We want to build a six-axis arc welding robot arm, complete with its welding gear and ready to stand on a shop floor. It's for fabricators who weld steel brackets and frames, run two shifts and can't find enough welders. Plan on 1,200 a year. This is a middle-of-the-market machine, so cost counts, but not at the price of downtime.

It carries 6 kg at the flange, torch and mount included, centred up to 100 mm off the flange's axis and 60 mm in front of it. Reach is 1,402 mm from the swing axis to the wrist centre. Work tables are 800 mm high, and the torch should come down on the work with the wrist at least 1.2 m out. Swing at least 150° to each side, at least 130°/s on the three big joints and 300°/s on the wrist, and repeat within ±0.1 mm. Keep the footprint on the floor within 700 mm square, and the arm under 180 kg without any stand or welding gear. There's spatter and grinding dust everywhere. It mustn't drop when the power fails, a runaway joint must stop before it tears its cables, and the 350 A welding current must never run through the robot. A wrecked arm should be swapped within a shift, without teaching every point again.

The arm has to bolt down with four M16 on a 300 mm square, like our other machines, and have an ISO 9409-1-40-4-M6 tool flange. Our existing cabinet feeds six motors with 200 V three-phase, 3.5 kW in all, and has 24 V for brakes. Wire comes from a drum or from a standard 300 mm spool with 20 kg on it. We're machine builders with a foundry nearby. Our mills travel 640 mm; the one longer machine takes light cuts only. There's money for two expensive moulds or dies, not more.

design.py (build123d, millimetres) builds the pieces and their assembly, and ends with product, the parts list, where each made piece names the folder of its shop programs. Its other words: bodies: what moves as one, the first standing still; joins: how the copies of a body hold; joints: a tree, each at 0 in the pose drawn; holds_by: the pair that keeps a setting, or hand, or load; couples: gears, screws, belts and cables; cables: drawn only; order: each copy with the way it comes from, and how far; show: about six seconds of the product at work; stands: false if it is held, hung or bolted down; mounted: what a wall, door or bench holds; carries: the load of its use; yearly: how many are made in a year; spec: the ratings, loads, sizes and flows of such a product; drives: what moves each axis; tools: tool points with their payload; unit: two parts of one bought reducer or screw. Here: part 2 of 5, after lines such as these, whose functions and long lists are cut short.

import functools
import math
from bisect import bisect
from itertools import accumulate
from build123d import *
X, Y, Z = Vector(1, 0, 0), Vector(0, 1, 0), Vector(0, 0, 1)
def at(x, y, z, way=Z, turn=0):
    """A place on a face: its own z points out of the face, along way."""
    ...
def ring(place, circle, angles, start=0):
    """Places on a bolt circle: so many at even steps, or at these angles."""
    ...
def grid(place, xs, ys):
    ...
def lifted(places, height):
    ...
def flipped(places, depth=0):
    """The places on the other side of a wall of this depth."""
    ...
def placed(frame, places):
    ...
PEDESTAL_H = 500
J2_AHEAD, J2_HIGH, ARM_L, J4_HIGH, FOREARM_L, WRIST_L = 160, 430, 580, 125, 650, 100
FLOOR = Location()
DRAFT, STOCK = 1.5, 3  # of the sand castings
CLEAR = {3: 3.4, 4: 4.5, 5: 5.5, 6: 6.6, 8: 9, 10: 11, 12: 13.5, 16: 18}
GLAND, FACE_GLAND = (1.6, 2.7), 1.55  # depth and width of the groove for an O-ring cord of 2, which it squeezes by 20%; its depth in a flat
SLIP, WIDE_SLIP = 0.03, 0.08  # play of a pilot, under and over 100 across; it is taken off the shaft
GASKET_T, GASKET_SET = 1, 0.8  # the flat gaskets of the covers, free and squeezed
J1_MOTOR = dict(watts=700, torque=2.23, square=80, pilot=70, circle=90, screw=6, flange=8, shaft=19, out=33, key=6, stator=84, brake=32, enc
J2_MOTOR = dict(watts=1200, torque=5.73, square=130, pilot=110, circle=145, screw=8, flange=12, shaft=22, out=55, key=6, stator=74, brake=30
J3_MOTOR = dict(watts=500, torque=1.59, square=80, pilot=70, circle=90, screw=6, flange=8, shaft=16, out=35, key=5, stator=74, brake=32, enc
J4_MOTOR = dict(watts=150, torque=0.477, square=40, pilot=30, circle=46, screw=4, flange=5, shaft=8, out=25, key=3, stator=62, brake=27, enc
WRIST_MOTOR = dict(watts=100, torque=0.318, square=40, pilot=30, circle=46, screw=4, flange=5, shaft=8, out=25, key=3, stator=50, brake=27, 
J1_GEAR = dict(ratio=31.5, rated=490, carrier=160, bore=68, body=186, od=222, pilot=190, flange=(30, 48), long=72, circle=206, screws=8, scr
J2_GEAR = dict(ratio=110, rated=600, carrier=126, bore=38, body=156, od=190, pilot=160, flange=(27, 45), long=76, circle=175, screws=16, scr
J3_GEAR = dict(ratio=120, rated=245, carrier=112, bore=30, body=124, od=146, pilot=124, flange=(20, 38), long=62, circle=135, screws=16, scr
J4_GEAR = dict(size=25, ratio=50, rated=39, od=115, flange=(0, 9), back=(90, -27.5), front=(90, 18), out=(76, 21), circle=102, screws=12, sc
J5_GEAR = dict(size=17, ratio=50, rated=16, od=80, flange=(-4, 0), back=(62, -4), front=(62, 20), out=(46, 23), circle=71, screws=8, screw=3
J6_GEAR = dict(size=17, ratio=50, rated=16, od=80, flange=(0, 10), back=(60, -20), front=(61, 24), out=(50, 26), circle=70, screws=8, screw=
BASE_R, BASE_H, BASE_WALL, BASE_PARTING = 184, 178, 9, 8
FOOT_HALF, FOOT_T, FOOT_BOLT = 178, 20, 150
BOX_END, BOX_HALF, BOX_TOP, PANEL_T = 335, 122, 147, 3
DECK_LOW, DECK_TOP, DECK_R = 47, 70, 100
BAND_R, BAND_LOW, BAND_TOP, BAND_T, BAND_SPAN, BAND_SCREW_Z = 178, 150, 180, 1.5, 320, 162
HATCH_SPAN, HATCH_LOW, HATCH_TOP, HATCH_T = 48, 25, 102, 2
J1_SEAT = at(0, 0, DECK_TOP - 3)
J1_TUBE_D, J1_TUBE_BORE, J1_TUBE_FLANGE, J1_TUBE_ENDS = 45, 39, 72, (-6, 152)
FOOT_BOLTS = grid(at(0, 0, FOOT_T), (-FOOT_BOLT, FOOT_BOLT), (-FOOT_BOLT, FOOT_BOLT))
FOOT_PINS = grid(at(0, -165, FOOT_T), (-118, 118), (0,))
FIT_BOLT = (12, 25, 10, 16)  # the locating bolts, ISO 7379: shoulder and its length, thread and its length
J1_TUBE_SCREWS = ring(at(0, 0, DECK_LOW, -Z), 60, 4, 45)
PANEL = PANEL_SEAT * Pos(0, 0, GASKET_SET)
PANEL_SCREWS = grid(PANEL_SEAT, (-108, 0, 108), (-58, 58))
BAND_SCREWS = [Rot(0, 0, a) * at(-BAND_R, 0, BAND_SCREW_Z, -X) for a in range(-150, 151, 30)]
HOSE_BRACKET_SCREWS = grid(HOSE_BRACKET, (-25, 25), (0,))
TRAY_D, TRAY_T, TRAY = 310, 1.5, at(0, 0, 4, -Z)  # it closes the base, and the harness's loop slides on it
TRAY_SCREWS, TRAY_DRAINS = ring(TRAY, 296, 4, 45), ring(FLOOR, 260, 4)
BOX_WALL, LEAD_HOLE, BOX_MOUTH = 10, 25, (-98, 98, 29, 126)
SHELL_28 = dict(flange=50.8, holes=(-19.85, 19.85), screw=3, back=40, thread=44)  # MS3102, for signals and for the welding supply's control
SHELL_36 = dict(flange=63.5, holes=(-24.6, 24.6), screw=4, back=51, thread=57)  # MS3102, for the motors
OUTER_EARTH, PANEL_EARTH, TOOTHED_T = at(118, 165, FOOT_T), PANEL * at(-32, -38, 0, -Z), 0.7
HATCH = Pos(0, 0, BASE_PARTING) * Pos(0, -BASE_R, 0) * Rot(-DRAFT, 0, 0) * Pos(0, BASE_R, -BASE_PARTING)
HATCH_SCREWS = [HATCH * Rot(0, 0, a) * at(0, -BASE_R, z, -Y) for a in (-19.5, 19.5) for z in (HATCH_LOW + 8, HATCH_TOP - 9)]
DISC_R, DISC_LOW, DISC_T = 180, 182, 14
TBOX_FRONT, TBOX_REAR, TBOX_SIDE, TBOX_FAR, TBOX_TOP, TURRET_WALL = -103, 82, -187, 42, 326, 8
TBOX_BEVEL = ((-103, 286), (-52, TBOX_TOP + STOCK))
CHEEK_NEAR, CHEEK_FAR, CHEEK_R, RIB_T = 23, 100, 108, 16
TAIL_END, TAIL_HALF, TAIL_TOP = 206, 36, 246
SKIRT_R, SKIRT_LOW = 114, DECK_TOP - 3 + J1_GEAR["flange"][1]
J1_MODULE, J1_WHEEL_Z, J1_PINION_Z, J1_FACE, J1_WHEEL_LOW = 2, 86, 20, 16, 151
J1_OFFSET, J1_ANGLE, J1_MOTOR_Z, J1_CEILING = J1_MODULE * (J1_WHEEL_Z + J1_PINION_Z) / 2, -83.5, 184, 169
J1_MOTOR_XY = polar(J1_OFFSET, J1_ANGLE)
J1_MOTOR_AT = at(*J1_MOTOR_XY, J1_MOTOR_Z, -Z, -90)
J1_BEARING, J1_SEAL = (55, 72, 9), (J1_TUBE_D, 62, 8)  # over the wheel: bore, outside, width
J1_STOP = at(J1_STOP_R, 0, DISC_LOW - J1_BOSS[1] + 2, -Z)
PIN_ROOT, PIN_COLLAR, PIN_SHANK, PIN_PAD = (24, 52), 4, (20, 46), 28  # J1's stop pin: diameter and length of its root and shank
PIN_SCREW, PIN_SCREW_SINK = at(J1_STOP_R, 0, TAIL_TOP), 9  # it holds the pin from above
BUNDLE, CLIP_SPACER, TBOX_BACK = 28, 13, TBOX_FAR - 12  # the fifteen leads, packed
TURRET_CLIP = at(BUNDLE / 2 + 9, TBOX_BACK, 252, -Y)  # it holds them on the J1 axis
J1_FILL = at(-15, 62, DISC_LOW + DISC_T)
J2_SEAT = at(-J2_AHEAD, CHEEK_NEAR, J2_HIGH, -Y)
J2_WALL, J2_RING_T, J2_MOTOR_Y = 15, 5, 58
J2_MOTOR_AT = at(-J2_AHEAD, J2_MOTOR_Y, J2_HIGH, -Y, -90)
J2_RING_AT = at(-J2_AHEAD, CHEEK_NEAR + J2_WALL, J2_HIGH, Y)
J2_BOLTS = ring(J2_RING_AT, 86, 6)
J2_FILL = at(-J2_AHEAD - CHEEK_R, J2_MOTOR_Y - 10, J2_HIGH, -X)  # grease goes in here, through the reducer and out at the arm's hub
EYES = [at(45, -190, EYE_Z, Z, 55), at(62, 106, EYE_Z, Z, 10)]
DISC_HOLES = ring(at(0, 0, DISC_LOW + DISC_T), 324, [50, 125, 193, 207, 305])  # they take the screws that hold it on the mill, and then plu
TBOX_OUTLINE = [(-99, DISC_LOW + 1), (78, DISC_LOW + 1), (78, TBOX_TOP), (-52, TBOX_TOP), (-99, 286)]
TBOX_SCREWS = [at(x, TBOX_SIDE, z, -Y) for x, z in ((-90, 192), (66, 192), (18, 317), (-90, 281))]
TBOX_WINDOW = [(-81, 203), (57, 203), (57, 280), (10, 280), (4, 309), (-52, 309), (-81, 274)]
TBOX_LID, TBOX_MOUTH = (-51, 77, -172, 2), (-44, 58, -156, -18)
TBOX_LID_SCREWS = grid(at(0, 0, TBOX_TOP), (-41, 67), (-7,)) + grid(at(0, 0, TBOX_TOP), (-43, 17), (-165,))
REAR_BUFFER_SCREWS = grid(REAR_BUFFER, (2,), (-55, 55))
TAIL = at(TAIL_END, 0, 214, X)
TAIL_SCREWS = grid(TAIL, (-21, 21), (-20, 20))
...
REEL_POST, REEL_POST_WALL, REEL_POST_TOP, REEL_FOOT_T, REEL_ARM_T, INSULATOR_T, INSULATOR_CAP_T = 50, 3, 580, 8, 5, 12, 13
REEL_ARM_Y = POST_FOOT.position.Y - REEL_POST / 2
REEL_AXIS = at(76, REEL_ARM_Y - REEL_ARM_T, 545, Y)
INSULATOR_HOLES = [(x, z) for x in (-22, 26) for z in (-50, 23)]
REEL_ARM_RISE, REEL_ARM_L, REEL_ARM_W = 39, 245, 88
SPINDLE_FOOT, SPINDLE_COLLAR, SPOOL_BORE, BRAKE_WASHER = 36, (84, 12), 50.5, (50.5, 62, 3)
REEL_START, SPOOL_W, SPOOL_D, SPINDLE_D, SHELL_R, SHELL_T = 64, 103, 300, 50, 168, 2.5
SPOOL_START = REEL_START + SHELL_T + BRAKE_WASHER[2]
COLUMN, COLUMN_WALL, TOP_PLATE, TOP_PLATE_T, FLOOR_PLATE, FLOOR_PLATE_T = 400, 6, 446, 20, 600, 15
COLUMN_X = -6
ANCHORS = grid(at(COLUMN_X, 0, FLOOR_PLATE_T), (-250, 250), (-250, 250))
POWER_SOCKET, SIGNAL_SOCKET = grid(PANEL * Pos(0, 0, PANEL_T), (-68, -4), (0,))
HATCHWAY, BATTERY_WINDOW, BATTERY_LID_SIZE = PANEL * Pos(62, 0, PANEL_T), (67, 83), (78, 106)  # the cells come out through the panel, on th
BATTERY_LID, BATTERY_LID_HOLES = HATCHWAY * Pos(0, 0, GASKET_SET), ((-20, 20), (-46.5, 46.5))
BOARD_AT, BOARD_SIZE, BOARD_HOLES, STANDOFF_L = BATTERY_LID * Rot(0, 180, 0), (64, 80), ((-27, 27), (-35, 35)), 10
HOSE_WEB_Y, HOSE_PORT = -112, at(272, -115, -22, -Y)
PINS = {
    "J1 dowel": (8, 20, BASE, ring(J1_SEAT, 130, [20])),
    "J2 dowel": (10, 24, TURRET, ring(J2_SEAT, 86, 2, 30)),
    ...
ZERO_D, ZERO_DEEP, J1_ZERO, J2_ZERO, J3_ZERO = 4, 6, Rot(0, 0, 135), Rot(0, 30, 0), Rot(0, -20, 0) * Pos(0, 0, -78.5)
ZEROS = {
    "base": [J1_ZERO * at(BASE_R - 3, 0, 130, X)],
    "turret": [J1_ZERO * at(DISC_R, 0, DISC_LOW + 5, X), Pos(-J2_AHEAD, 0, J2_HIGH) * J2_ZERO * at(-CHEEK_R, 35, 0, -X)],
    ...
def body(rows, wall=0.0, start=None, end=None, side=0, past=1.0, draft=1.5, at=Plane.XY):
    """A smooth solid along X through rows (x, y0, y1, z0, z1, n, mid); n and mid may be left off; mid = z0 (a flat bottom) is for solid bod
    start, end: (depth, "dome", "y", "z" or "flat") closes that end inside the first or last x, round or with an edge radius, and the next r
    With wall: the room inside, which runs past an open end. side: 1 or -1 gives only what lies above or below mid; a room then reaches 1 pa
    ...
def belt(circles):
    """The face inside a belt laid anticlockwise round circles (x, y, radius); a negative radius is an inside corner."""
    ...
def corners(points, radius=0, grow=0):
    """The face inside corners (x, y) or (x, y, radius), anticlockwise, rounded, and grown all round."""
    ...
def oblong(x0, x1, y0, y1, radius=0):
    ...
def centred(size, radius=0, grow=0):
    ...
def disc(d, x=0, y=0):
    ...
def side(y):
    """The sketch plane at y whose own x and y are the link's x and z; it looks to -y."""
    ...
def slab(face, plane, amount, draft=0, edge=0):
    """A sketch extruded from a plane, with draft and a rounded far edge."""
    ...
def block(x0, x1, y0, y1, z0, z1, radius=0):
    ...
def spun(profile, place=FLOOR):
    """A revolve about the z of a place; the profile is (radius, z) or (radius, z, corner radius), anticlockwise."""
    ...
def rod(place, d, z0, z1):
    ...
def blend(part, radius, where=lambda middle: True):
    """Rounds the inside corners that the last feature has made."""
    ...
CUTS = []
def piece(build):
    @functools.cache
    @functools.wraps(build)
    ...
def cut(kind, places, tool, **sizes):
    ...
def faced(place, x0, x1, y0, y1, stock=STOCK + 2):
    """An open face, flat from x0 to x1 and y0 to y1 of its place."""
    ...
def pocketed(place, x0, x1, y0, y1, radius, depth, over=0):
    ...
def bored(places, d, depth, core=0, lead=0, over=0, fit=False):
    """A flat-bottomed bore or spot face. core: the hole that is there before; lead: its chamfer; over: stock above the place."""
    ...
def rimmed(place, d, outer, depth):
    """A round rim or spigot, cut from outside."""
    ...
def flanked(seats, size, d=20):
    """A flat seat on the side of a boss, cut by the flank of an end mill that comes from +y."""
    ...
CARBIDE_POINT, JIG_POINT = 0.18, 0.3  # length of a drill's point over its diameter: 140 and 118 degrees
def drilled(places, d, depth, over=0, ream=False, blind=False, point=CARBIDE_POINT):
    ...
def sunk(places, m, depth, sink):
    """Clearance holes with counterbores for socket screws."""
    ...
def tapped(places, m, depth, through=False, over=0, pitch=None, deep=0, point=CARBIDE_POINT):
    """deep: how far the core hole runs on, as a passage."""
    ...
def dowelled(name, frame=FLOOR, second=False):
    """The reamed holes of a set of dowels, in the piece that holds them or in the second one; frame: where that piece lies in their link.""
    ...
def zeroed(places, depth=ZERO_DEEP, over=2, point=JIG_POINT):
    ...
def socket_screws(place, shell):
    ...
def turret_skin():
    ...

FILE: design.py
@functools.cache
def turret_room():
    wall, floor = TURRET_WALL, DISC_LOW + DISC_T
    with BuildPart() as room:
        inside = corners([(TBOX_FRONT + wall + 3, floor), (TBOX_REAR - wall - 3, floor), (TBOX_REAR - wall - 3, 270), (TBOX_MOUTH[1] + 1, 300), (TBOX_MOUTH[1] + 1, TBOX_TOP - 12), (TBOX_BEVEL[1][0] - 5, TBOX_TOP - 12), (TBOX_FRONT + wall + 3, 285)], 6)
        add(slab(inside, side(TBOX_BACK), TBOX_FAR - TBOX_SIDE - 26))
        add(slab(corners(TBOX_WINDOW, 8), side(TBOX_SIDE + 20), 40))
        add(block(*TBOX_MOUTH, 300, 345, 24))
        add(rod(Pos(*J1_MOTOR_XY, 0), 105, 270, 345))  # way of the tool to the motor's seat
        add(spun([(0, J1_MOTOR_Z + STOCK), (54, J1_MOTOR_Z + STOCK, 3), (55, floor + 5), (0, floor + 5)], Pos(*J1_MOTOR_XY, 0)))
        add(slab(corners([(50, -132), (146, -80, 30), (TAIL_END - 16, -32), (TAIL_END - 16, 32), (146, 76, 30), (50, 76)], 6), Plane.XY.offset(floor), TAIL_TOP - wall - floor))
        add(rod(PIN_SCREW, 26, floor - TAIL_TOP, 0), mode=Mode.SUBTRACT)  # pillar of the stop pin's screw
        leg = corners([(-160, floor), (-80, floor), (-80, 312), (-212, 312)], 8)
        add(slab(leg, side(CHEEK_FAR - wall - 2), CHEEK_FAR - CHEEK_NEAR - 2 * wall))
        add(slab(oblong(-90, -66, 206, 276, 8), side(50), 40))
        add(rod(TURRET_PORT, CONDUIT_HOLE, -16, 10))
    return room.part


@functools.cache
def turret_gear_room():
    with BuildPart() as room:
        add(spun([(0, 100), (J1_GEAR["pilot"] / 2 - STOCK, 100), (J1_GEAR["pilot"] / 2 - STOCK - 1, J1_CEILING, 4), (0, J1_CEILING)]))
        add(spun([(0, 140), (30, 140, 6), (31, 200), (0, 200)], Pos(*J1_MOTOR_XY, 0)))
        add(rod(FLOOR, J1_TUBE_D + 5, 160, 200))
    return room.part


def turret_motor_room():
    far, wall = at(-J2_AHEAD, J2_MOTOR_Y, J2_HIGH, Y), CHEEK_NEAR + J2_WALL + STOCK - J2_MOTOR_Y
    return spun([(0, -48), (26, -48), (26, wall), (44, wall), (44, STOCK), (95, STOCK, 5), (97, 60), (0, 60)], far)


def conduit_screws(port):
    return ring(port, CONDUIT_SCREWS, 2, 38)


@piece
def make_turret():
    motor, j2_far = J1_MOTOR_AT * Rot(180, 0, 0), at(-J2_AHEAD, J2_MOTOR_Y, J2_HIGH, Y)
    with BuildPart() as turret:
        add(turret_skin())
        add([turret_room(), turret_gear_room(), turret_motor_room()], mode=Mode.SUBTRACT)
        faced(at(0, 0, SKIRT_LOW, -Z), -SKIRT_R - 4, SKIRT_R + 4, -SKIRT_R - 4, SKIRT_R + 4)
        bored(at(0, 0, SKIRT_LOW, -Z), J1_GEAR["pilot"], 26, core=J1_GEAR["pilot"] - 2 * STOCK - 2, lead=1, fit=True)
        tapped(case_screws(J1_SEAT, J1_GEAR, J1_GEAR["flange"][1], -1), 8, 16)
        bored(at(0, 0, J1_CEILING, -Z), J1_BEARING[1] - 0.03, J1_BEARING[2], core=J1_TUBE_D + 5, lead=1, fit=True)  # the bearing is pressed in
        bored(at(0, 0, J1_CEILING + J1_BEARING[2], -Z), J1_SEAL[1], J1_SEAL[2] + 1, core=J1_TUBE_D + 5, lead=0.5, fit=True)
        bored(J1_STOP, PIN_PAD + 4, 0, over=3)
        bored(J1_STOP, PIN_ROOT[0], PIN_ROOT[1] + 1, lead=0.5, fit=True)
        sunk(PIN_SCREW, 8, TAIL_TOP - J1_STOP.position.Z - PIN_ROOT[1], PIN_SCREW_SINK)
        tapped(flipped([J1_FILL], DISC_LOW + DISC_T - J1_CEILING), 10, DISC_LOW + DISC_T - J1_CEILING, through=True, pitch=1)
        pocketed(at(0, 0, TBOX_TOP), TBOX_BEVEL[1][0] - 8, TBOX_REAR + 12, -175, 3, 10, 0, STOCK + 1)
        bored(EYES, 30, 0, over=20)
        tapped(DISC_HOLES, 10, DISC_T, through=True, pitch=1)
        tapped(EYES, 10, 20)
        tapped(TBOX_LID_SCREWS, 5, 14)
        tapped(REAR_BUFFER_SCREWS, 6, 15)
        bored(ring(motor, 56, 4, 45) + ring(motor, 40, 4), 50, 0, over=DISC_LOW + DISC_T + 1 - J1_MOTOR_Z)
        bored(motor, J1_MOTOR["pilot"], 10, core=60, lead=0.5, fit=True)
        tapped(motor_screws(J1_MOTOR_AT, J1_MOTOR), 6, 10)
        bored(grid(POST_FOOT, (-33, -11, 11, 33), (-6, 10)), 50, 0, over=STOCK + 1)
        tapped(POST_SCREWS, 10, 20, through=True)
        tapped(TURRET_CLIP, 6, 11, through=True)
        tapped(conduit_screws(TURRET_PORT), 4, 12, through=True)
        pocketed(at(0, TBOX_SIDE, 0, -Y), TBOX_FRONT - 12, 29, DISC_LOW - 14, TBOX_TOP + 16, 10, 0, 8)
        pocketed(at(0, TBOX_SIDE, 0, -Y), 0, TBOX_REAR + 14, DISC_LOW - 14, 289, 10, 0, 8)
        pocketed(at(0, TBOX_SIDE, 0, -Y), 61, TBOX_REAR + 14, 260, TBOX_TOP + 16, 10, 0, 8)
        tapped(TBOX_SCREWS, 5, 9)
        bored(J2_SEAT * Pos(0, 0, 3), 2 * CHEEK_R - 16, 0, core=50, over=STOCK + 1)
        bored(J2_SEAT * Pos(0, 0, 3), J2_GEAR["carrier"], 3, core=50, lead=0.5, fit=True)
        bored(j2_far, 178, 0, core=86, over=STOCK + 1)
        bored(j2_far, J2_MOTOR["pilot"], J2_MOTOR_Y - CHEEK_NEAR - J2_WALL, core=50, lead=1, fit=True)
        drilled(J2_BOLTS, CLEAR[12], J2_WALL)
        drilled(PINS["J2 dowel"][3], PINS["J2 dowel"][0], J2_WALL, ream=True)
        tapped(J2_FILL, 10, 12, pitch=1, deep=CHEEK_R - J2_MOTOR["pilot"] / 2 + 1)
        tapped(motor_screws(J2_MOTOR_AT, J2_MOTOR), 8, 16)
        drilled(J2_LEAD_PORT, LEAD_HOLE, TURRET_WALL + 2)
        pocketed(at(TAIL_END, 0, TAIL_TOP + 1, -Z), 0, 22, -TAIL_HALF - 24, TAIL_HALF + 24, 10, 0, TAIL_TOP + 2 - DISC_LOW)
        tapped(TAIL_SCREWS, 6, 10)
        tapped(J2_FRONT_STOP, FRONT_BUFFER[2], FRONT_BUFFER[3] + 3)
        zeroed(ZEROS["turret"])
    return turret.part


# ---------------------------------------------------------------- lower arm: cast aluminium

ARM_PLANE = Plane((0, 0, 0), Z, -Y)


def arm_rows(rows):
    return [(s, -half, half, inner, outer, (6, 3.5), ARM_PARTING) for s, half, inner, outer in rows]


def arm_channel(grow=0):
    """The bed of the conduit: it widens over both hubs."""
    half = [(66, -130), (66, 30, 60), (CHANNEL_HALF, 128, 60), (CHANNEL_HALF, 478, 60), (56, ARM_L - 20, 60), (56, ARM_L + 110)]
    return slab(corners([*half, *((-p[0], *p[1:]) for p in half[::-1])], 10, grow + 2), side(-175), -175 - ARM_FACE - grow, 2, 4)


def stop_block(face, z0, z1, y0, y1):
    """A boss or lug of J3's stops, from z0 to z1 of a face; it grows from y0 to y1, with draft."""
    plane, half = Plane(face), J3_BUFFER[0] / 2 + 2
    return slab(oblong(z0, z1, -half, half, 4), Plane((plane.origin.X, y0, plane.origin.Z), plane.z_dir, Y * math.copysign(1, y1 - y0)), abs(y1 - y0), DRAFT)


@functools.cache
def arm_skin():
    with BuildPart() as skin:
        add(body(arm_rows(ARM_ROWS), start=(ARM_HUB_R, "z"), end=(ARM_TOP_R, "z"), at=ARM_PLANE))
        add(spun([(0, -ARM_PARTING - 4), (ARM_HUB_R - 9, -ARM_PARTING - 4), (ARM_HUB_R - 2, -ARM_PARTING + 4), (ARM_HUB_R - 4, ARM_HUB_Y + STOCK), (0, ARM_HUB_Y + STOCK)], at(0, 0, 0, Y)))
        add(spun([(0, -ARM_PARTING), (ARM_TOP_R - 12, -ARM_PARTING), (ARM_TOP_R - 13, ARM_J3_Y + STOCK), (0, ARM_J3_Y + STOCK)], at(0, 0, ARM_L, Y)))
        for stop in J3_STOPS:
            add(stop_block(stop, -J3_BOSS_L - STOCK, STOCK, ARM_J3_Y - 7, J3_STOP_Y + J3_BUFFER[1] / 2))
        add([arm_channel(), spun([(0, -10), (16, -10, 3), (17, 5), (0, 5)], at(0, ARM_J3_Y, ARM_L, Y))], mode=Mode.SUBTRACT)
    return skin.part


ARM_WINDOWS = ((232, 267), (335, 419))  # the prints of the core, from and to; both lie beyond the ribs
STOP_RIBS, STOP_RIB_T, STOP_RIB_EDGE = ((1, 226), (-1, 143)), 10, 22  # a rib backs the flank where each buffer of J2 meets it: side, place along the arm


@functools.cache
def arm_room():
    with BuildPart() as room:
        add(body(arm_rows([(84, 81, 58, 152), *ARM_ROWS[3:7]]), ARM_WALL, (14, "flat"), (14, "flat"), at=ARM_PLANE))
        add(arm_channel(ARM_WALL), mode=Mode.SUBTRACT)
        add([rod(p, 16, -18, 10) for p in ARM_COVER_SCREWS + HOLDERS], mode=Mode.SUBTRACT)
        for way, z in STOP_RIBS:
            add(slab(Pos(way * (STOP_RIB_EDGE + ARM_HUB_R / 2), z) * centred((ARM_HUB_R, STOP_RIB_T), 4), side(ARM_SEAT), ARM_SEAT - ARM_HUB_Y), mode=Mode.SUBTRACT)
            fillet(room.edges(Select.NEW), 3)
        for start, end in ARM_WINDOWS:
            add(slab(oblong(-20, 20, start, end, 16), side(ARM_FACE + 12), 30))
    return room.part


def arm_hub_room():
    return spun([(0, ARM_FACE + 11), (74, ARM_FACE + 11, 12), (J2_GEAR["pilot"] / 2 - STOCK, ARM_HUB_Y + 10), (0, ARM_HUB_Y + 10)], at(0, 0, 0, Y))


@piece
def make_lower_arm():
    top, (half, long) = Pos(0, 0, ARM_L), (v / 2 + 1 for v in STRIP_SIZE)
    seat = top * at(0, ARM_J3_Y, 0, Y)
    with BuildPart() as arm:
        add(arm_skin())
        add([arm_room(), arm_hub_room()], mode=Mode.SUBTRACT)
        tapped(HUB_DRAINS, 10, 18, through=True, pitch=1)
        faced(at(0, ARM_HUB_Y, 0, Y), -ARM_HUB_R, ARM_HUB_R, -ARM_HUB_R, ARM_HUB_R)
        bored(at(0, ARM_HUB_Y, 0, Y), J2_GEAR["pilot"], 33, core=J2_GEAR["pilot"] - 2 * STOCK - 4, lead=1, fit=True)
        tapped(case_screws(Pos(J2_AHEAD, 0, -J2_HIGH) * J2_SEAT, J2_GEAR, J2_GEAR["flange"][1], -1), 6, 14)
        bored(seat, 2 * ARM_TOP_R - 16, 0, core=30, over=STOCK + 1)
        bored(seat, J3_GEAR["carrier"], 3, core=30, lead=0.5, fit=True)
        flanked(J3_STOPS + flipped(J3_STOPS, J3_BOSS_L), J3_BUFFER)
        drilled(J3_STOPS, CLEAR[8], J3_BOSS_L)
        faced(at(0, ARM_SEAT, 0, -Y), -76, 76, 90, 500, STOCK + 1)
        tapped(ARM_COVER_SCREWS, 5, 10)
        tapped(HOLDERS, 5, 10)
        pocketed(placed(top, J3_STRIPS), -half, half, -long, long, 8, STRIP_T, 2)
        drilled(placed(top, lifted(J3_BOLTS, -STRIP_T)), CLEAR[8], ARM_J3_Y - ARM_FACE - 4 - STRIP_T)
        bored([*ARM_PLUGS, ARM_VENT], 16, 0, over=2)
        tapped(ARM_VENT, 5, 10, through=True)
        tapped(ARM_PLUGS, 10, 10, through=True, pitch=1)
        dowelled("J3 dowel", Pos(0, 0, -ARM_L))
        zeroed(ZEROS["arm"][0])
        drilled(ZEROS["arm"][1], ZERO_D, ARM_J3_Y - ARM_FACE + STOCK, ream=True)  # one pin goes through it into the elbow
    return arm.part


# ---------------------------------------------------------------- elbow housing: cast aluminium

ELBOW_PARTING = ELBOW_NEAR - STOCK


@functools.cache
def elbow_skin():
    parting = side(ELBOW_PARTING)
    with BuildPart() as skin:
        outline = belt([(0, 0, ELBOW_R), (ELBOW_REAR - 22, ELBOW_TOP - 22, 24), (-74, ELBOW_TOP - 22, 24), (-74, 70, 24)])
        add(slab(outline, parting, ELBOW_PARTING - ELBOW_FAR, DRAFT, 19))
        add(slab(corners([(-130, -110), (130, -110), (130, 52), (-130, 52)], 10), side(ELBOW_FAR + 2), ELBOW_FAR + 2 - J3_MOTOR_Y - STOCK, 4, 4), mode=Mode.SUBTRACT)
        add(slab(corners(ELBOW_OUTLINE, 10, 4), parting, ELBOW_PARTING - ELBOW_SIDE + STOCK, SIDE_DRAFT))
        add(spun([(0, -30), (NOSE_R - 6, -30, 4), (NOSE_R, -9, 8), (NOSE_R, STOCK), (0, STOCK)], NOSE))
        add(slab(oblong(-42, 38, ELBOW_TOP - 12, ELBOW_TOP + 5.5, 4), parting, ELBOW_PARTING - 44, DRAFT))  # pad of the feeder
        add([stop_block(lug, 0, J3_LUG_L, ELBOW_PARTING, J3_STOP_Y - J3_BUFFER[1] / 2 + 2) for lug in J3_LUGS])
    return skin.part


@functools.cache
def elbow_room():
    wall = ELBOW_WALL
    with BuildPart() as room:
        add(slab(corners([(-84, 78), (ELBOW_REAR - wall - 1, 78), (ELBOW_REAR - wall - 2, ELBOW_TOP - 17), (-84, ELBOW_TOP - 17)], 14), side(ELBOW_PARTING + wall), ELBOW_PARTING + wall + 10 - ELBOW_FAR, 0, 12))
        add(slab(corners(ELBOW_OUTLINE, 10, 1 - wall), side(ELBOW_PARTING - wall), ELBOW_PARTING - wall - ELBOW_SIDE - 14))
        add(slab(corners([(-82, 122), (44, 134), (44, 192), (-82, 192)], 12), side(ELBOW_PARTING + 12), 24))
        add(slab(corners(ELBOW_OUTLINE, 26, -18), side(ELBOW_SIDE + 20), 40))
        add(rod(NOSE, NOSE_BORE - 2 * STOCK, -26, 20))
        add(rod(ELBOW_PORT, CONDUIT_HOLE, -16, 10))
    return room.part


def elbow_gear_room():
    far = J3_MOTOR_Y - ELBOW_NEAR
    return spun([(0, -10), (J3_GEAR["pilot"] / 2 - STOCK, -10), (J3_GEAR["pilot"] / 2 - STOCK - 1, far - 18, 10), (32, far - 18), (32, far + 10), (0, far + 10)], at(0, ELBOW_NEAR, 0, Y))


@piece
def make_elbow_housing():
    near, far = at(0, ELBOW_NEAR, 0, -Y), at(0, J3_MOTOR_Y, 0, Y)
    with BuildPart() as elbow:
        add(elbow_skin())
        add([elbow_room(), elbow_gear_room()], mode=Mode.SUBTRACT)
        faced(at(0, ELBOW_SIDE, 0, -Y), -104, 100, 100, 250)
        tapped(ELBOW_SCREWS, 5, 9)
        bored(near, J3_GEAR["od"] + 4, 0, core=J3_GEAR["pilot"] - 2 * STOCK - 2, over=STOCK + 1)
        bored(near, J3_GEAR["pilot"], 26, core=J3_GEAR["pilot"] - 2 * STOCK - 2, lead=1, fit=True)
        tapped(case_screws(J3_SEAT, J3_GEAR, J3_GEAR["flange"][1], -1), 5, 14)
        pocketed(far, -44, 44, -44, 44, 10, 0, STOCK + 1)
        bored(far, J3_MOTOR["pilot"], 19, core=62, lead=0.5, fit=True)
        tapped(motor_screws(J3_MOTOR_AT, J3_MOTOR), 6, 10)
        drilled([J3_LEAD_PORT, FEEDER_PORT], LEAD_HOLE, 10)
        tapped(J3_PLUGS, 10, 24, through=True, pitch=1, over=STOCK + 1)
        bored(NOSE, 2 * NOSE_R + 3, 0, core=NOSE_BORE - 2 * STOCK, over=STOCK + 1)
        bored(NOSE, NOSE_BORE, 19, core=NOSE_BORE - 2 * STOCK, lead=1, fit=True)
        tapped(NOSE_SCREWS, 5, 18)
        pocketed(FEEDER_PAD, -52, 72, -50, 56, 10, 0, 7)
        tapped(FEEDER_PAD_SCREWS, 8, 17, through=True)
        dowelled("Gear case dowel")
        tapped(conduit_screws(ELBOW_PORT), 4, 9, through=True, over=0.5)
        tapped(PLUG_PLATE_SCREWS, 5, 10)
        zeroed(ZEROS["elbow"], over=0)
    return elbow.part


# ---------------------------------------------------------------- forearm: cast aluminium

def fore_outline(end, grow=0):
    """The side outline: round at the wrist, and a little higher toward the root."""
    high = FORE_TIP_R + (FORE_ROOT_R - FORE_TIP_R) * end / ROOT_X
    return belt([(0, 0, FORE_TIP_R + grow), (end - 12, 12 - high, 12 + grow), (end - 12, high - 12, 12 + grow)])


@functools.cache
def forearm_skin():
    with BuildPart() as skin:
        loft([side(y * (FORE_HALF + 2.5)) * fore_outline(ROOT_X - 4, FORE_CROWN * (1 - y * y)) for y in (-1, 0, 1)])
        add(spun([(0, 300), (44, 300), (56, 352, 90), (ROOT_R, ROOT_X - ROOT_T, 6), (ROOT_R, ROOT_X + 6), (0, ROOT_X + 6)], at(0, 0, 0, X)))
        blend(skin, 6)
    return skin.part


@functools.cache
def fork_room():
    scoop = corners([(-70, -70), (FORK_END + 76, -70), (FORK_END, -14, 20), (FORK_END, 14, 20), (FORK_END + 76, 70), (-70, 70)])
    with BuildPart() as room:
        add(slab(scoop, side(FORK_HALF - 2), 2 * FORK_HALF - 4))
        fillet([e for e in room.edges().filter_by(Plane.XZ) if e.bounding_box().min.X > FORK_END - 1 and abs(e.center().Z) < 69], 14)
    return room.part


@functools.cache
def forearm_room():
    with BuildPart() as room:
        add(slab(corners([(FORK_END + 48, -43), (372, -45), (372, 45), (FORK_END + 48, 43), (FORK_END + 9, 12), (FORK_END + 9, -12)], 8), side(30), 60))
        add(slab(oblong(WINDOW[0], WINDOW[1], -WINDOW[2], WINDOW[2], 8), side(70), 140))
        add(spun([(0, 360), (28, 360), (46, ROOT_X - 6, 6), (46, ROOT_X + 20), (0, ROOT_X + 20)], at(0, 0, 0, X)))
    return room.part

@piece
def make_forearm():
    with BuildPart() as fore:
        add(forearm_skin())
        add([fork_room(), forearm_room()], mode=Mode.SUBTRACT)
        for way, motor in ((Y, J5_MOTOR_AT), (-Y, J6_MOTOR_AT)):
            outside = at(0, way.Y * FORE_HALF, 0, way)
            pocketed(outside, -66, ROOT_X - ROOT_T, -66, 66, 10, 0, 20)
            pocketed(outside, WINDOW[0] - 6, WINDOW[1] + 2, -36, 36, 8, FORE_HALF - LEDGE_Y)
            tapped([outside * Pos(x, z, 0) for x, z in COVER_HOLES], 4, 8)
            tapped(grid(motor, *PLATE_HOLES), 4, 11, through=True)
        bored(at(0, FORE_HALF, 0, Y), J5_GEAR["od"] + 2, FORE_HALF - FORK_SEAT)
        bored(J5_SEAT * Rot(180, 0, 0), J5_GEAR["front"][0], FORK_SEAT - FORK_HALF + 3, lead=0.5, fit=True)
        tapped(case_screws(J5_SEAT, J5_GEAR, 0, -1), 3, FORK_SEAT - FORK_HALF + 2, through=True)
        bored(at(0, -FORE_HALF, 0, -Y), CARRIER_D + 2, FORE_HALF - FORK_SEAT)
        bored(CARRIER_SEAT, CARRIER_PILOT - 0.5, FORK_SEAT - FORK_HALF + 3, core=1, lead=0.8)
        bored(at(0, -FORK_HALF, 0, Y), CARRIER_PILOT, FORK_SEAT - FORK_HALF + 1, core=CARRIER_PILOT - 0.5, over=3, fit=True)  # in line with the reducer's seat
        tapped(CARRIER_SCREWS, 4, FORK_SEAT - FORK_HALF + 2, through=True)
        pocketed(at(0, 0, 56), -70, FORK_END - 8, -FORK_HALF, FORK_HALF, 10, 57)
        pocketed(at(0, 0, -56, -Z), -70, FORK_END - 8, -FORK_HALF, FORK_HALF, 10, 57)
        root = at(ROOT_X + 3, 0, 0, X)
        faced(root, -ROOT_R - 2, ROOT_R + 2, -ROOT_R - 2, ROOT_R + 2)
        rimmed(root, ROOT_PILOT - WIDE_SLIP, 2 * ROOT_R + 4, 3)
        drilled(flipped(ROOT_SCREWS, ROOT_T), CLEAR[6], ROOT_T)
        dowelled("Root dowel")
        tapped(LEAD_PLATE_SCREWS, 4, 9)
        zeroed(ZEROS["forearm"], point=CARBIDE_POINT)
        for way in (Z, -Z):  # room for the heads of the root screws
            pocketed(at(0, 0, way.Z * 57, way), 340, ROOT_X - ROOT_T, -30, 30, 5, 0, 17)
    return fore.part


# ---------------------------------------------------------------- wrist body: cast aluminium

@functools.cache
def wrist_skin():
    seat = -J6_SEAT.position.X
    with BuildPart() as skin:
        add(spun([(0, -WRIST_HALF - 2), (WRIST_R - 1, -WRIST_HALF - 2), (WRIST_R + 1, 0, 300), (WRIST_R - 1, WRIST_HALF + 2), (0, WRIST_HALF + 2)], at(0, 0, 0, Y)))
        add(rod(at(0, 0, 0, -X), 2 * NECK_R, 5, seat + 2))
        blend(skin, 4)
    return skin.part


@functools.cache
def wrist_room():
    with BuildPart() as room:
        add(spun([(0, -WRIST_HALF - 10), (22, -WRIST_HALF - 10), (22, WRIST_WEB[0] - 2, 3), (0, WRIST_WEB[0] - 2)], at(0, 0, 0, Y)))
        add(spun([(0, 10), (18, 10), (18, 42, 3), (J6_GEAR["back"][0] / 2 - 2, 42, 3), (J6_GEAR["back"][0] / 2 - 2, 74), (0, 74)], at(0, 0, 0, -X)))
    return room.part


def wrist_recess():
    return spun([(0, WRIST_WEB[1] + 2), (29, WRIST_WEB[1] + 2, 3), (30, WRIST_HALF + 10), (0, WRIST_HALF + 10)], at(0, 0, 0, Y))


@piece
def make_wrist_body():
    near, far = at(0, -WRIST_HALF, 0, -Y), at(0, WRIST_HALF, 0, Y)
    with BuildPart() as wrist:
        add(wrist_skin())
        add([wrist_room(), wrist_recess()], mode=Mode.SUBTRACT)
        for face in (near, far):
            faced(face, -WRIST_R - 2, WRIST_R + 2, -WRIST_R - 2, WRIST_R + 2, 3)
        bored(near, *WRIST_RACE[1:], core=44, lead=0.5, fit=True)
        bored(near, WRIST_SEAL[1], WRIST_SEAL_DEEP, core=44, fit=True)
        bored(near, 48, WRIST_HALF + WRIST_WEB[0], core=0)
        drilled(J5_BOLTS, CLEAR[4], WRIST_WEB[1] - WRIST_WEB[0])
        bored(far, J5_GEAR["front"][0] + 3, WRIST_HALF - WRIST_WEB[1])
        bored(at(0, WRIST_WEB[1], 0, Y), J5_GEAR["out"][0], WRIST_WEB[1] - FORK_SEAT + J5_GEAR["out"][1], lead=0.3, fit=True)
        faced(J6_SEAT, -NECK_R - 2, NECK_R + 2, -NECK_R - 2, NECK_R + 2, 3)
        bored(J6_SEAT, J6_GEAR["back"][0], 21, core=34, lead=1, fit=True)
        tapped(case_screws(J6_SEAT, J6_GEAR, 0), 4, 9)
        tapped(WRIST_PLUGS, 10, 12, over=2, pitch=1, deep=24)
        zeroed(ZEROS["wrist"], point=CARBIDE_POINT)
    return wrist.part


# ---------------------------------------------------------------- plates and covers of sheet

def local(frame, places):
    return [frame.inverse() * p for p in places]


def on_top(frame, places, height):
    """The places of a link, brought into a flat piece's frame and onto its upper face."""
    return [Pos(p.position.X, p.position.Y, height) for p in local(frame, places)]


def plate(outline, thickness, *holes):
    """A flat piece; holes: (places, diameter)."""
    with BuildPart() as part:
        with BuildSketch() as flat:
            add(outline)
            for places, d in holes:
                with Locations([(p.position.X, p.position.Y) for p in places]):
                    Circle(d / 2, mode=Mode.SUBTRACT)
        extrude(flat.sketch, thickness)
    return part.part


COVER_T = 2.5
TBOX_COVER_AT, HARNESS_COVER_AT, ELBOW_COVER_AT = at(0, TBOX_SIDE - GASKET_SET, 0, -Y), at(0, ARM_SEAT, 0, -Y), at(0, ELBOW_SIDE - GASKET_SET, 0, -Y)
TBOX_LID_AT, TAIL_T = at(0, 0, TBOX_TOP + GASKET_SET), 8


def turret_cover_face():
    notch = [(62, TBOX_TOP, 1), (62, 287, 3), (28, 287, 3), (28, TBOX_TOP, 1)]  # round the boss of the eye bolt
    return corners([*TBOX_OUTLINE[:3], *notch, *TBOX_OUTLINE[3:]], 4), (local(TBOX_COVER_AT, TBOX_SCREWS), CLEAR[5])


@piece
def make_turret_cover():
    outline, screws = turret_cover_face()
    return plate(outline, COVER_T, screws)


@piece
def make_turret_gasket():
    outline, screws = turret_cover_face()
    return plate(outline - corners(TBOX_WINDOW, 8), GASKET_T, screws)


LID_HOLES = (TBOX_LID_SCREWS, CLEAR[5]), (REAR_BUFFER_SCREWS, CLEAR[6])


@piece
def make_turret_lid():
    return plate(oblong(*TBOX_LID, 4), COVER_T, *LID_HOLES)


@piece
def make_lid_gasket():
    return plate(oblong(*TBOX_LID, 4) - oblong(*TBOX_MOUTH, 24), GASKET_T, *LID_HOLES)


@piece
def make_harness_cover():
    return plate(oblong(-52, 52, *ARM_COVER, 5), COVER_T, (local(HARNESS_COVER_AT, ARM_COVER_SCREWS), CLEAR[5]))


@piece
def make_elbow_cover():
    return plate(corners(ELBOW_OUTLINE, 10), COVER_T, (local(ELBOW_COVER_AT, ELBOW_SCREWS), CLEAR[5]))


@piece
def make_elbow_gasket():
    return plate(corners(ELBOW_OUTLINE, 10) - corners(ELBOW_OUTLINE, 26, -18), GASKET_T, (local(ELBOW_COVER_AT, ELBOW_SCREWS), CLEAR[5]))


def panel_outline():
    high = (BOX_TOP - BASE_PARTING) / 2 - 1
    return oblong(3 - BOX_HALF, BOX_HALF - 3, -high, high, 6)


@piece
def make_connector_panel():
    sockets = list(zip(local(PANEL, [POWER_SOCKET, SIGNAL_SOCKET]), (SHELL_36, SHELL_28)))
    with BuildPart() as panel:
        add(plate(panel_outline() - on_top(PANEL, [HATCHWAY], 0)[0] * centred(BATTERY_WINDOW, 3), PANEL_T, (local(PANEL, PANEL_SCREWS), CLEAR[5]), *(([place], shell["back"] + 1) for place, shell in sockets)))
        for place, shell in sockets:
            tapped(socket_screws(place, shell), shell["screw"], PANEL_T, through=True)
        tapped(local(PANEL, grid(HATCHWAY, *BATTERY_LID_HOLES)), 3, PANEL_T, through=True)
        tapped(on_top(PANEL, [PANEL_EARTH], PANEL_T), 6, PANEL_T, through=True)
    return panel.part


@piece
def make_panel_gasket():
    return plate(panel_outline() - Pos(0, -PANEL.position.Z) * oblong(*BOX_MOUTH, 12), GASKET_T, (local(PANEL, PANEL_SCREWS), CLEAR[5]))


@piece
def make_battery_lid():
    with BuildPart() as lid:
        add(plate(centred(BATTERY_LID_SIZE, 6), PANEL_T, (grid(FLOOR, *BATTERY_LID_HOLES), CLEAR[3])))
        tapped(grid(at(0, 0, PANEL_T), *BOARD_HOLES), 3, PANEL_T, through=True)
    return lid.part


@piece
def make_battery_gasket():
    return plate(centred(BATTERY_LID_SIZE, 6) - centred(BATTERY_WINDOW, 3), GASKET_T, (grid(FLOOR, *BATTERY_LID_HOLES), CLEAR[3]))


@piece
def make_harness_tray():
    return plate(disc(TRAY_D), TRAY_T, (local(TRAY, TRAY_SCREWS), CLEAR[4]), (TRAY_DRAINS, 8))


@piece
def make_j3_clamp_strip():  # it spreads 28 kN from each bolt over the casting, at 95 MPa
    return plate(centred(STRIP_SIZE, 7), STRIP_T, (STRIP_HOLES, CLEAR[8]))


@piece
def make_j2_clamp_ring():  # it spreads 60 kN from each bolt over the casting, and keeps the dowels in
    return plate(disc(J2_MOTOR["pilot"] - 1), J2_RING_T, ([FLOOR], 62), (local(J2_RING_AT, J2_BOLTS), 13))


@piece
def make_plug_plate():  # each coupling slides into a slot with its lead on, and a nut clamps it
    slots = [belt([(p.position.X, p.position.Y, COUPLING_SLOT / 2), (3 * p.position.X, p.position.Y, COUPLING_SLOT / 2)]) for p in local(PLUG_PLATE, COUPLINGS)]
    return plate(oblong(-25, 24, -24, 49, 4) - slots, COVER_T, (local(PLUG_PLATE, PLUG_PLATE_SCREWS), CLEAR[5]))


@piece
def make_lead_plate():
    screws = local(LEAD_PLATE, LEAD_PLATE_SCREWS)
    out = screws[0].position.X
    return plate(belt([(-out, 0, 5.2), (0, 0, 19), (out, 0, 5.2), (0, 0, 19)]), LEAD_PLATE_T, (screws, CLEAR[4]), ([FLOOR], LEAD_HOLE))


@piece
def make_tail_plate():
    return plate(oblong(-33, 33, -31, 31, 3), TAIL_T, (local(TAIL, TAIL_SCREWS), CLEAR[6]))


@piece
def make_motor_plate():
    with BuildPart() as part:
        add(plate(oblong(-24, 24, -35, 35, 3), PLATE_T, ([FLOOR], WRIST_MOTOR["pilot"] + 0.4)))
        with BuildSketch() as slots:  # they let the belt over the pulleys' flanges, and set its tension
            with Locations(grid(FLOOR, *PLATE_HOLES)):
                SlotCenterToCenter(8, CLEAR[4])
        extrude(slots.sketch, PLATE_T, mode=Mode.SUBTRACT)
        tapped(on_top(FLOOR, motor_screws(FLOOR, WRIST_MOTOR), PLATE_T), 4, PLATE_T, through=True)
    return part.part


@piece
def make_top_plate():
    with BuildPart() as top:
        add(plate(oblong(COLUMN_X - TOP_PLATE / 2, COLUMN_X + TOP_PLATE / 2, -TOP_PLATE / 2, TOP_PLATE / 2, 8), TOP_PLATE_T, ([FLOOR], 40)))
        tapped(on_top(FLOOR, FOOT_BOLTS, TOP_PLATE_T), 16, TOP_PLATE_T, through=True)
        tapped(on_top(FLOOR, FOOT_PINS, TOP_PLATE_T), FIT_BOLT[2], TOP_PLATE_T, through=True)
        drilled(on_top(FLOOR, FOOT_PINS, TOP_PLATE_T), FIT_BOLT[0], FIT_BOLT[1] - FOOT_T + 1.5, ream=True, blind=True)
    return top.part


@piece
def make_floor_plate():
    return plate(oblong(COLUMN_X - FLOOR_PLATE / 2, COLUMN_X + FLOOR_PLATE / 2, -FLOOR_PLATE / 2, FLOOR_PLATE / 2, 20), FLOOR_PLATE_T, (ANCHORS, 22), ([Pos(COLUMN_X, 0)], 330))


def box_tube(size, wall, length):
    with BuildPart() as tube:
        with BuildSketch():
            RectangleRounded(size, size, 2 * wall)
            RectangleRounded(size - 2 * wall, size - 2 * wall, wall, mode=Mode.SUBTRACT)
        extrude(amount=length)
    return tube.part


@piece
def make_column():
    return box_tube(COLUMN, COLUMN_WALL, PEDESTAL_H - TOP_PLATE_T - FLOOR_PLATE_T)


@piece
def make_reel_post():
    return box_tube(REEL_POST, REEL_POST_WALL, REEL_POST_TOP - POST_FOOT.position.Z - REEL_FOOT_T)


@piece
def make_reel_foot():
    return plate(oblong(-52, 52, -25.5, 29, 10), REEL_FOOT_T, (local(POST_FOOT, POST_SCREWS), CLEAR[10]))


HOOK_AT = at(0, FEEDER_NEAR - FEEDER_PLATE_T, 0, -Y)


@piece
def make_hook():
    top = ELBOW_TOP - 11
    with BuildPart() as hook:
        add(plate(corners([(125, top - 18), (172, top - 18, 10), (335, 161, 8), (335, 139, 10), (311, 135, 8), (305, 149, 2), (294, 145, 2), (303, 121, 20), (349, 129, 24), (349, 176, 18), (172, top, 20), (125, top)], 3), HOOK_T, (local(HOOK_AT, HOOK_SCREWS), CLEAR[6])))
    return hook.part


def rolled_strip(radius, thickness, low, top, span, middle):
    with BuildPart() as strip:
        revolve(Plane.XZ.rotated((0, 0, middle - span / 2)) * oblong(radius, radius + thickness, low, top), Axis.Z, span)
    return strip.part


BAND, HATCH_STRIP = (BAND_R, BAND_T, BAND_LOW + 0.5, BAND_TOP, BAND_SPAN, 180), (BASE_R, HATCH_T, HATCH_LOW, HATCH_TOP, HATCH_SPAN, -90)


@piece
def make_base_band():
    with BuildPart() as band:
        add(rolled_strip(*BAND))
        add([rod(p, CLEAR[4], -1, 3) for p in BAND_SCREWS], mode=Mode.SUBTRACT)
    return band.part


@piece
def make_base_hatch():
    with BuildPart() as hatch:
        add(rolled_strip(*HATCH_STRIP))
        add([rod(p, CLEAR[4], -1, 3) for p in local(HATCH, HATCH_SCREWS)], mode=Mode.SUBTRACT)
    return hatch.part


def angle_sheet(flat, leg, thickness, x0, x1):
    """Two faces of sheet, joined from x0 to x1 by a bend of 90 degrees about x whose inner radius is the thickness.
    flat lies on z = 0, on the +y side of y = 0; leg is drawn on the -y side, from y = 0 on, and hangs down."""
    t = thickness
    with BuildPart() as sheet:
        extrude(flat, t, dir=Z)
        revolve(Plane.XZ * oblong(x0, x1, 0, t), Axis((0, 0, -t), X), 90)
        extrude(side(-t) * Pos(0, -t) * leg, t, dir=-Y)
    return sheet.part


FEEDER_BRACKET_AT, FEEDER_LEG = Pos(0, FEEDER_NEAR + FEEDER_PLATE_T, ELBOW_TOP), (78, FEEDER_REAR)


def feeder_bracket_faces():
    far = FEEDER_FAR - FEEDER_BRACKET_AT.position.Y
    flat = corners([(FEEDER_LEG[0], 0, 0), (FEEDER_REAR, 0, 0), (FEEDER_REAR, far, 0), (FEEDER_FRONT, far, 0), (FEEDER_FRONT, 1), (FEEDER_LEG[0] - 6, 1, 1), (FEEDER_LEG[0] - 6, 6, 2), (FEEDER_LEG[0], 6, 2)], 6)
    flat = flat - [disc(CLEAR[m], p.position.X, p.position.Y) for m, places in ((8, FEEDER_PAD_SCREWS), (6, FEEDER_SCREWS)) for p in local(FEEDER_BRACKET_AT, places)]
    leg = corners([(FEEDER_LEG[0], 0, 0), (FEEDER_LEG[0], -22), (FEEDER_LEG[0] + 22, -32), (FEEDER_REAR, -32), (FEEDER_REAR, 0, 0)], 5)
    return flat, leg - [disc(CLEAR[6], p.position.X, p.position.Z + FEEDER_PLATE_T) for p in local(FEEDER_BRACKET_AT, HOOK_SCREWS)]


def feeder_flange():
    """It hangs down beside the elbow, away from the feeder's live frame, and carries the overhang"""
    return corners([(FEEDER_FRONT, 0, 0), (FEEDER_REAR, 0, 0), (FEEDER_REAR, 17), (FEEDER_FRONT, 17)], 8)


@piece
def make_feeder_bracket():
    t, far = FEEDER_PLATE_T, FEEDER_FAR - FEEDER_BRACKET_AT.position.Y
    with BuildPart() as bracket:
        add(angle_sheet(*feeder_bracket_faces(), t, *FEEDER_LEG))
        revolve(Plane.XZ.offset(-far) * oblong(FEEDER_FRONT, FEEDER_REAR, 0, t), Axis((0, far, -t), -X), 90)
        extrude(side(far + t) * Pos(0, -t) * Rot(180, 0, 0) * feeder_flange(), t, dir=Y)
    return bracket.part


HOSE_T, HOSE_LEG = 3, (234, 316)
HOSE_BRACKET_AT = Pos(0, HOSE_WEB_Y + HOSE_T, BASE_PARTING - HOSE_T)


def hose_bracket_faces():
    (x0, x1), port = HOSE_LEG, (HOSE_BRACKET_AT.inverse() * HOSE_PORT).position
    flat = corners([(x0, 0, 0), (x1, 0, 0), (x1, 34), (x0, 34)], 5) - [disc(CLEAR[6], p.position.X, p.position.Y) for p in local(HOSE_BRACKET_AT, HOSE_BRACKET_SCREWS)]
    return flat, corners([(x0, 0, 0), (x0, -78), (x0 + 46, -78), (x1, -50), (x1, 0, 0)], 4) - disc(10.5, port.X, port.Z + HOSE_T)


@piece
def make_hose_bracket():
    with BuildPart() as bracket:
        add(angle_sheet(*hose_bracket_faces(), HOSE_T, *HOSE_LEG))
    return bracket.part


# The reel arm's own x runs across it at the bent end, its y down the arm, and its z toward the turret's near side.
REEL_ARM_TURN = at(REEL_AXIS.position.X, REEL_ARM_Y, REEL_AXIS.position.Z, -Y, 90 + REEL_ARM_RISE)
REEL_ARM_AT = REEL_ARM_TURN * Pos(-22, -REEL_ARM_L, 0)
WIRE_GUIDE = at(22, -REEL_ARM_T, REEL_ARM_T - SPOOL_START - SPOOL_W / 2, Y)  # inside the arm's end, in the plane of the spool's middle
INSULATOR_AT = at(REEL_AXIS.position.X, REEL_AXIS.position.Y, REEL_AXIS.position.Z, -Y)
INSULATOR_SCREWS = [INSULATOR_AT * Pos(x, z, INSULATOR_T + INSULATOR_CAP_T) for x, z in INSULATOR_HOLES]


def reel_arm_faces():
    half, post, low = REEL_ARM_W / 2, POST_FOOT.position.X, WIRE_GUIDE.position.Z - 16
    spot = lambda x, z: tuple((REEL_ARM_AT.inverse() * Pos(x, 0, z)).position)[:2]
    flat = corners([(-half, 0, 0), (half, 0, 0), (half, 196), spot(post - 14, REEL_POST_TOP - 5), spot(post - 14, 488), spot(58, 488), spot(76, 468), (-half, 250)], 3)
    return flat - disc(SPINDLE_FOOT + 6, *spot(REEL_AXIS.position.X, REEL_AXIS.position.Z)), corners([(-half, 0, 0), (-half, -20, 20), (0, low, 14), (half, low, 14), (half, 0, 0)])


@piece
def make_reel_arm():
    with BuildPart() as arm:
        add(angle_sheet(*reel_arm_faces(), REEL_ARM_T, -REEL_ARM_W / 2, REEL_ARM_W / 2))
        tapped(on_top(REEL_ARM_AT, INSULATOR_SCREWS, REEL_ARM_T), 5, REEL_ARM_T, through=True)
        tapped(flipped([WIRE_GUIDE], REEL_ARM_T), 16, REEL_ARM_T, through=True, pitch=1.5)
    return arm.part


# ---------------------------------------------------------------- turned pieces: (radius, z) outside and inside, both from the low end up

def turned(outside, inside=()):
    inside = list(inside) or [(0, outside[0][1]), (0, outside[-1][1])]
    CUTS.append(dict(kind="turn", places=[], outside=list(outside), inside=inside))
    add(spun([*outside, *inside[::-1]]))


def step(d, z0, z1, low=0, high=0):
    """A diameter from z0 to z1. low, high: its chamfers, positive on a shaft and negative in a bore."""
    r = d / 2
    return [*([(r - low, z0), (r, z0 + abs(low))] if low else [(r, z0)]), *([(r, z1 - abs(high)), (r - high, z1)] if high else [(r, z1)])]


def tooth_flank(module, teeth, backlash):
    """(radius, half angle of the tooth) along a 20 degree involute."""
    pitch, angle = module * teeth / 2, math.radians(20)
    base, root = pitch * math.cos(angle), pitch - 1.25 * module
    inv = lambda a: math.tan(a) - a
    radii = [root + (2.25 * module) * k / 4 for k in range(5)]
    return [(r, (math.pi * module / 2 - backlash) / (2 * pitch) + inv(angle) - inv(math.acos(min(base / r, 1)))) for r in radii]


def toothed(flank, teeth):
    """The outline of a wheel with a tooth on +x."""
    spot = lambda r, a: Vector(r * math.cos(a), r * math.sin(a))
    (root, low), (tip, high), edges = flank[0], flank[-1], []
    for k in range(teeth):
        a, pitch = 2 * math.pi * k / teeth, 2 * math.pi / teeth
        edges += [Edge.make_spline([spot(r, a - half) for r, half in flank]), Edge.make_three_point_arc(spot(tip, a - high), spot(tip, a), spot(tip, a + high)),
                  Edge.make_spline([spot(r, a + half) for r, half in flank[::-1]]), Edge.make_three_point_arc(spot(root, a + low), spot(root, a + pitch / 2), spot(root, a + pitch - low))]
    return Face(Wire(edges))


def hobbed(module, teeth, z0, z1):
    backlash = 0.05 * module
    CUTS.append(dict(kind="hob", places=[], module=module, teeth=teeth, backlash=backlash, z0=z0, z1=z1))
    gaps = Face(Wire.make_circle(module * (teeth / 2 + 3)), [toothed([*tooth_flank(module, teeth, backlash)], teeth).outer_wire()])
    extrude(Plane.XY.offset(z0) * gaps, z1 - z0, dir=Z, mode=Mode.SUBTRACT)


def tip_d(module, teeth):
    return module * (teeth + 2) + 0.04


@piece
def make_j1_wheel():
    with BuildPart() as wheel:
        turned(step(tip_d(J1_MODULE, J1_WHEEL_Z), 0, J1_FACE), step(J1_WHEEL_BORE, 0, J1_WEB, -0.5, -0.5) + step(140, J1_WEB, J1_FACE, 0, -0.5))
        hobbed(J1_MODULE, J1_WHEEL_Z, 0, J1_FACE)
        drilled(ring(at(0, 0, J1_WEB), J1_WHEEL_CIRCLE, 6), CLEAR[5], J1_WEB)
    return wheel.part


J1_PINION_HUB, J1_PINION_SCREW, J1_KEYWAY = (4, 15), at(17, 0, 9.5, X), J1_MOTOR["shaft"] / 2 + 2.8
J4_PINION_HUB, J4_PINION_SCREW = (6, 12.5), at(0, 8, 9.5, Y)


@piece
def make_j1_pinion():
    (z0, z1), bore, key = J1_PINION_HUB, J1_MOTOR["shaft"], J1_MOTOR["key"]
    end = z1 + J1_FACE + 4
    with BuildPart() as pinion:
        turned(step(2 * J1_PINION_SCREW.position.X, z0, z1, 0.5) + step(tip_d(J1_MODULE, J1_PINION_Z), z1, end), step(bore, z0, end, -0.5, -0.5))
        hobbed(J1_MODULE, J1_PINION_Z, z1, end)
        add(block(0, J1_KEYWAY, -key / 2, key / 2, z0, end), mode=Mode.SUBTRACT)  # keyway, DIN 6885
        tapped(J1_PINION_SCREW, 5, 6, through=True)
    return pinion.part


@piece
def make_j4_wheel():
    with BuildPart() as wheel:
        turned(step(tip_d(J4_MODULE, J4_WHEEL_Z), -J4_WHEEL_T, 2), step(J4_BORE, -J4_WHEEL_T, 0, -0.5) + step(J4_INPUT, 0, 2, 0, -0.3))
        hobbed(J4_MODULE, J4_WHEEL_Z, -J4_WHEEL_T, 2)
        drilled(ring(at(0, 0, -J4_WHEEL_T, -Z), J4_INPUT_CIRCLE, 6), CLEAR[3], J4_WHEEL_T)
    return wheel.part


@piece
def make_j4_pinion():
    (z0, z1), end = J4_PINION_HUB, J4_MOTOR["out"] - 0.5
    with BuildPart() as pinion:
        turned(step(2 * J4_PINION_SCREW.position.Y, z0, z1, 0.5) + step(tip_d(J4_MODULE, J4_PINION_Z), z1, end), step(SHAFT_D, z0, end, -0.3, -0.3))
        hobbed(J4_MODULE, J4_PINION_Z, z1, end)
        add(block(0, KEYWAY, -KEY / 2, KEY / 2, z0, end), mode=Mode.SUBTRACT)
        tapped(J4_PINION_SCREW, 3, 4.5, through=True)
    return pinion.part


@piece
def make_j1_cable_tube():
    low, top = J1_TUBE_ENDS
    with BuildPart() as tube:
        turned(step(J1_TUBE_FLANGE, low, 0, 0.5) + step(J1_TUBE_D + 1 - SLIP, 0, 8, 0, 0.5) + step(J1_TUBE_D, 8, top, 0, 1), step(J1_TUBE_BORE, low, top, -0.5, -0.5))
        drilled(local(at(0, 0, DECK_LOW), lifted(J1_TUBE_SCREWS, 6)), CLEAR[5], 6)
    return tube.part


@piece
def make_j4_cable_tube():
    web = ROLL_WEB + ROLL_WEB_T
    with BuildPart() as tube:
        turned(step(GUIDE_D - 0.05, GUIDE_END, ROLL_WEB - 1.5, 0.8) + step(GUIDE_D + 0.07, ROLL_WEB, web) + step(GUIDE_D + 7, web, web + 3, 0, 0.5), step(GUIDE_BORE, GUIDE_END, web + 3, -0.5, -0.5))
    return tube.part


@piece
def make_j4_gear_case():
    with BuildPart() as case:
        turned(step(2 * NOSE_R, 0, CASE_FLANGE, 1, 1) + step(CASE_NECK, CASE_FLANGE, CASE_L, 0, 0.5),
               step(J4_GEAR["back"][0], 0, CASE_L - GLAND[1], -0.5, -0.3) + step(J4_GEAR["back"][0] + 2 * GLAND[0], CASE_L - GLAND[1], CASE_L, 0, -0.5))
        sunk(on_top(NOSE, NOSE_SCREWS, CASE_FLANGE), 5, CASE_FLANGE, 15)
        tapped(case_screws(at(0, 0, CASE_L), J4_GEAR, 0), 4, 9)
        bored(at(J4_OFFSET, 0, 0, -Z), 34, 19, core=1)  # room for the pinion
        tapped(ring(at(0, 0, 0, -Z), J4_PLATE_CIRCLE, J4_PLATE_ANGLES), 4, 10)
        tapped(J4_PLUGS, 10, 12, pitch=1, deep=NOSE_R - J4_GEAR["back"][0] / 2 + 1)
        dowelled("Gear case dowel", NOSE, True)
        zeroed(ZEROS["gear case"], over=0)
    return case.part


@piece
def make_j4_motor_plate():
    back = at(0, 0, -J4_PLATE_T, -Z)
    with BuildPart() as part:
        turned(step(NOSE_BORE - WIDE_SLIP, -J4_PLATE_T, 0, 1, 0.3) + step(J4_GEAR["back"][0] - SLIP, 0, 1.5, 0, 0.3), step(40, -J4_PLATE_T, -0.7, -0.5) + step(GUIDE_D + 3, -0.7, 1.5))
        bored(back * Pos(J4_OFFSET, 0, 0), J4_MOTOR["pilot"], J4_PLATE_T + 2, lead=0.5, fit=True)
        tapped(local(NOSE, motor_screws(J4_MOTOR_AT, J4_MOTOR)), 4, J4_PLATE_T + 1.5, through=True)
        drilled(ring(back, J4_PLATE_CIRCLE, J4_PLATE_ANGLES), CLEAR[4], J4_PLATE_T)
    return part.part


@piece
def make_roll_tube():
    web = ROLL_WEB + ROLL_WEB_T
    with BuildPart() as tube:
        turned(step(2 * ROOT_R, ROLL_START, ROLL_END, 1, 1), step(124, ROLL_START, ROLL_WEB - 2, -1) + step(J4_GEAR["out"][0], ROLL_WEB - 2, ROLL_WEB, -0.5)
               + step(OUTPUT_RING["J4"] + 4, ROLL_WEB, ROLL_WEB + FACE_GLAND) + step(GUIDE_D, ROLL_WEB + FACE_GLAND, web, 0, -0.5) + step(ROOT_PILOT, web, ROLL_END, 0, -0.5))
        drilled(ring(at(0, 0, ROLL_WEB, -Z), *J4_GEAR["bolts"]), CLEAR[4], ROLL_WEB_T)
        tapped(on_top(NOSE, [Pos(-FOREARM_L, 0, J4_HIGH) * p for p in ROOT_SCREWS], ROLL_END), 6, 13)
        dowelled("Root dowel", Pos(FOREARM_L, 0, -J4_HIGH) * NOSE, True)
        zeroed(ZEROS["roll tube"], over=0)
    return tube.part

@piece
def make_bearing_carrier():  # of steel, for the wrist's seal runs on its nose
    with BuildPart() as carrier:
        turned(step(WRIST_RACE[0] - 0.01, -20, -7, 1) + step(CARRIER_PILOT - SLIP, -7, 0, 0.3) + step(CARRIER_D, 0, 4, 0, 0.5),
               step(25, -20, -17) + step(SHAFT_RACE[1], -17, -11, -0.3) + step(CROSS_SEAL[1], -11, -2, 0, -0.5) + step(SHAFT_RACE[1], -2, 4, 0, -0.3))
        drilled(on_top(CARRIER_SEAT, CARRIER_SCREWS, 4), CLEAR[4], 4)
    return carrier.part


CROSS_ENDS, CROSS_KEYS = (10, PULLEY_Y + PULLEY_L), [at(KEY_TOP - KEY, 0, z, X) for z in (MITRE_L - 9, PULLEY_Y + 7)]


def keyseats(places, length):
    cut("slot", places, make_key(length), width=KEY, length=length, depth=SHAFT_D / 2 - KEY_TOP + KEY)


@piece
def make_cross_shaft():
    with BuildPart() as shaft:
        turned(step(SHAFT_D - 0.01, CROSS_ENDS[0], MITRE_L, 0.5) + step(11, MITRE_L, MITRE_L + 1) + step(SHAFT_D - 0.01, MITRE_L + 1, CROSS_ENDS[1], 0, 0.5))
        keyseats(CROSS_KEYS, KEY_L)
    return shaft.part
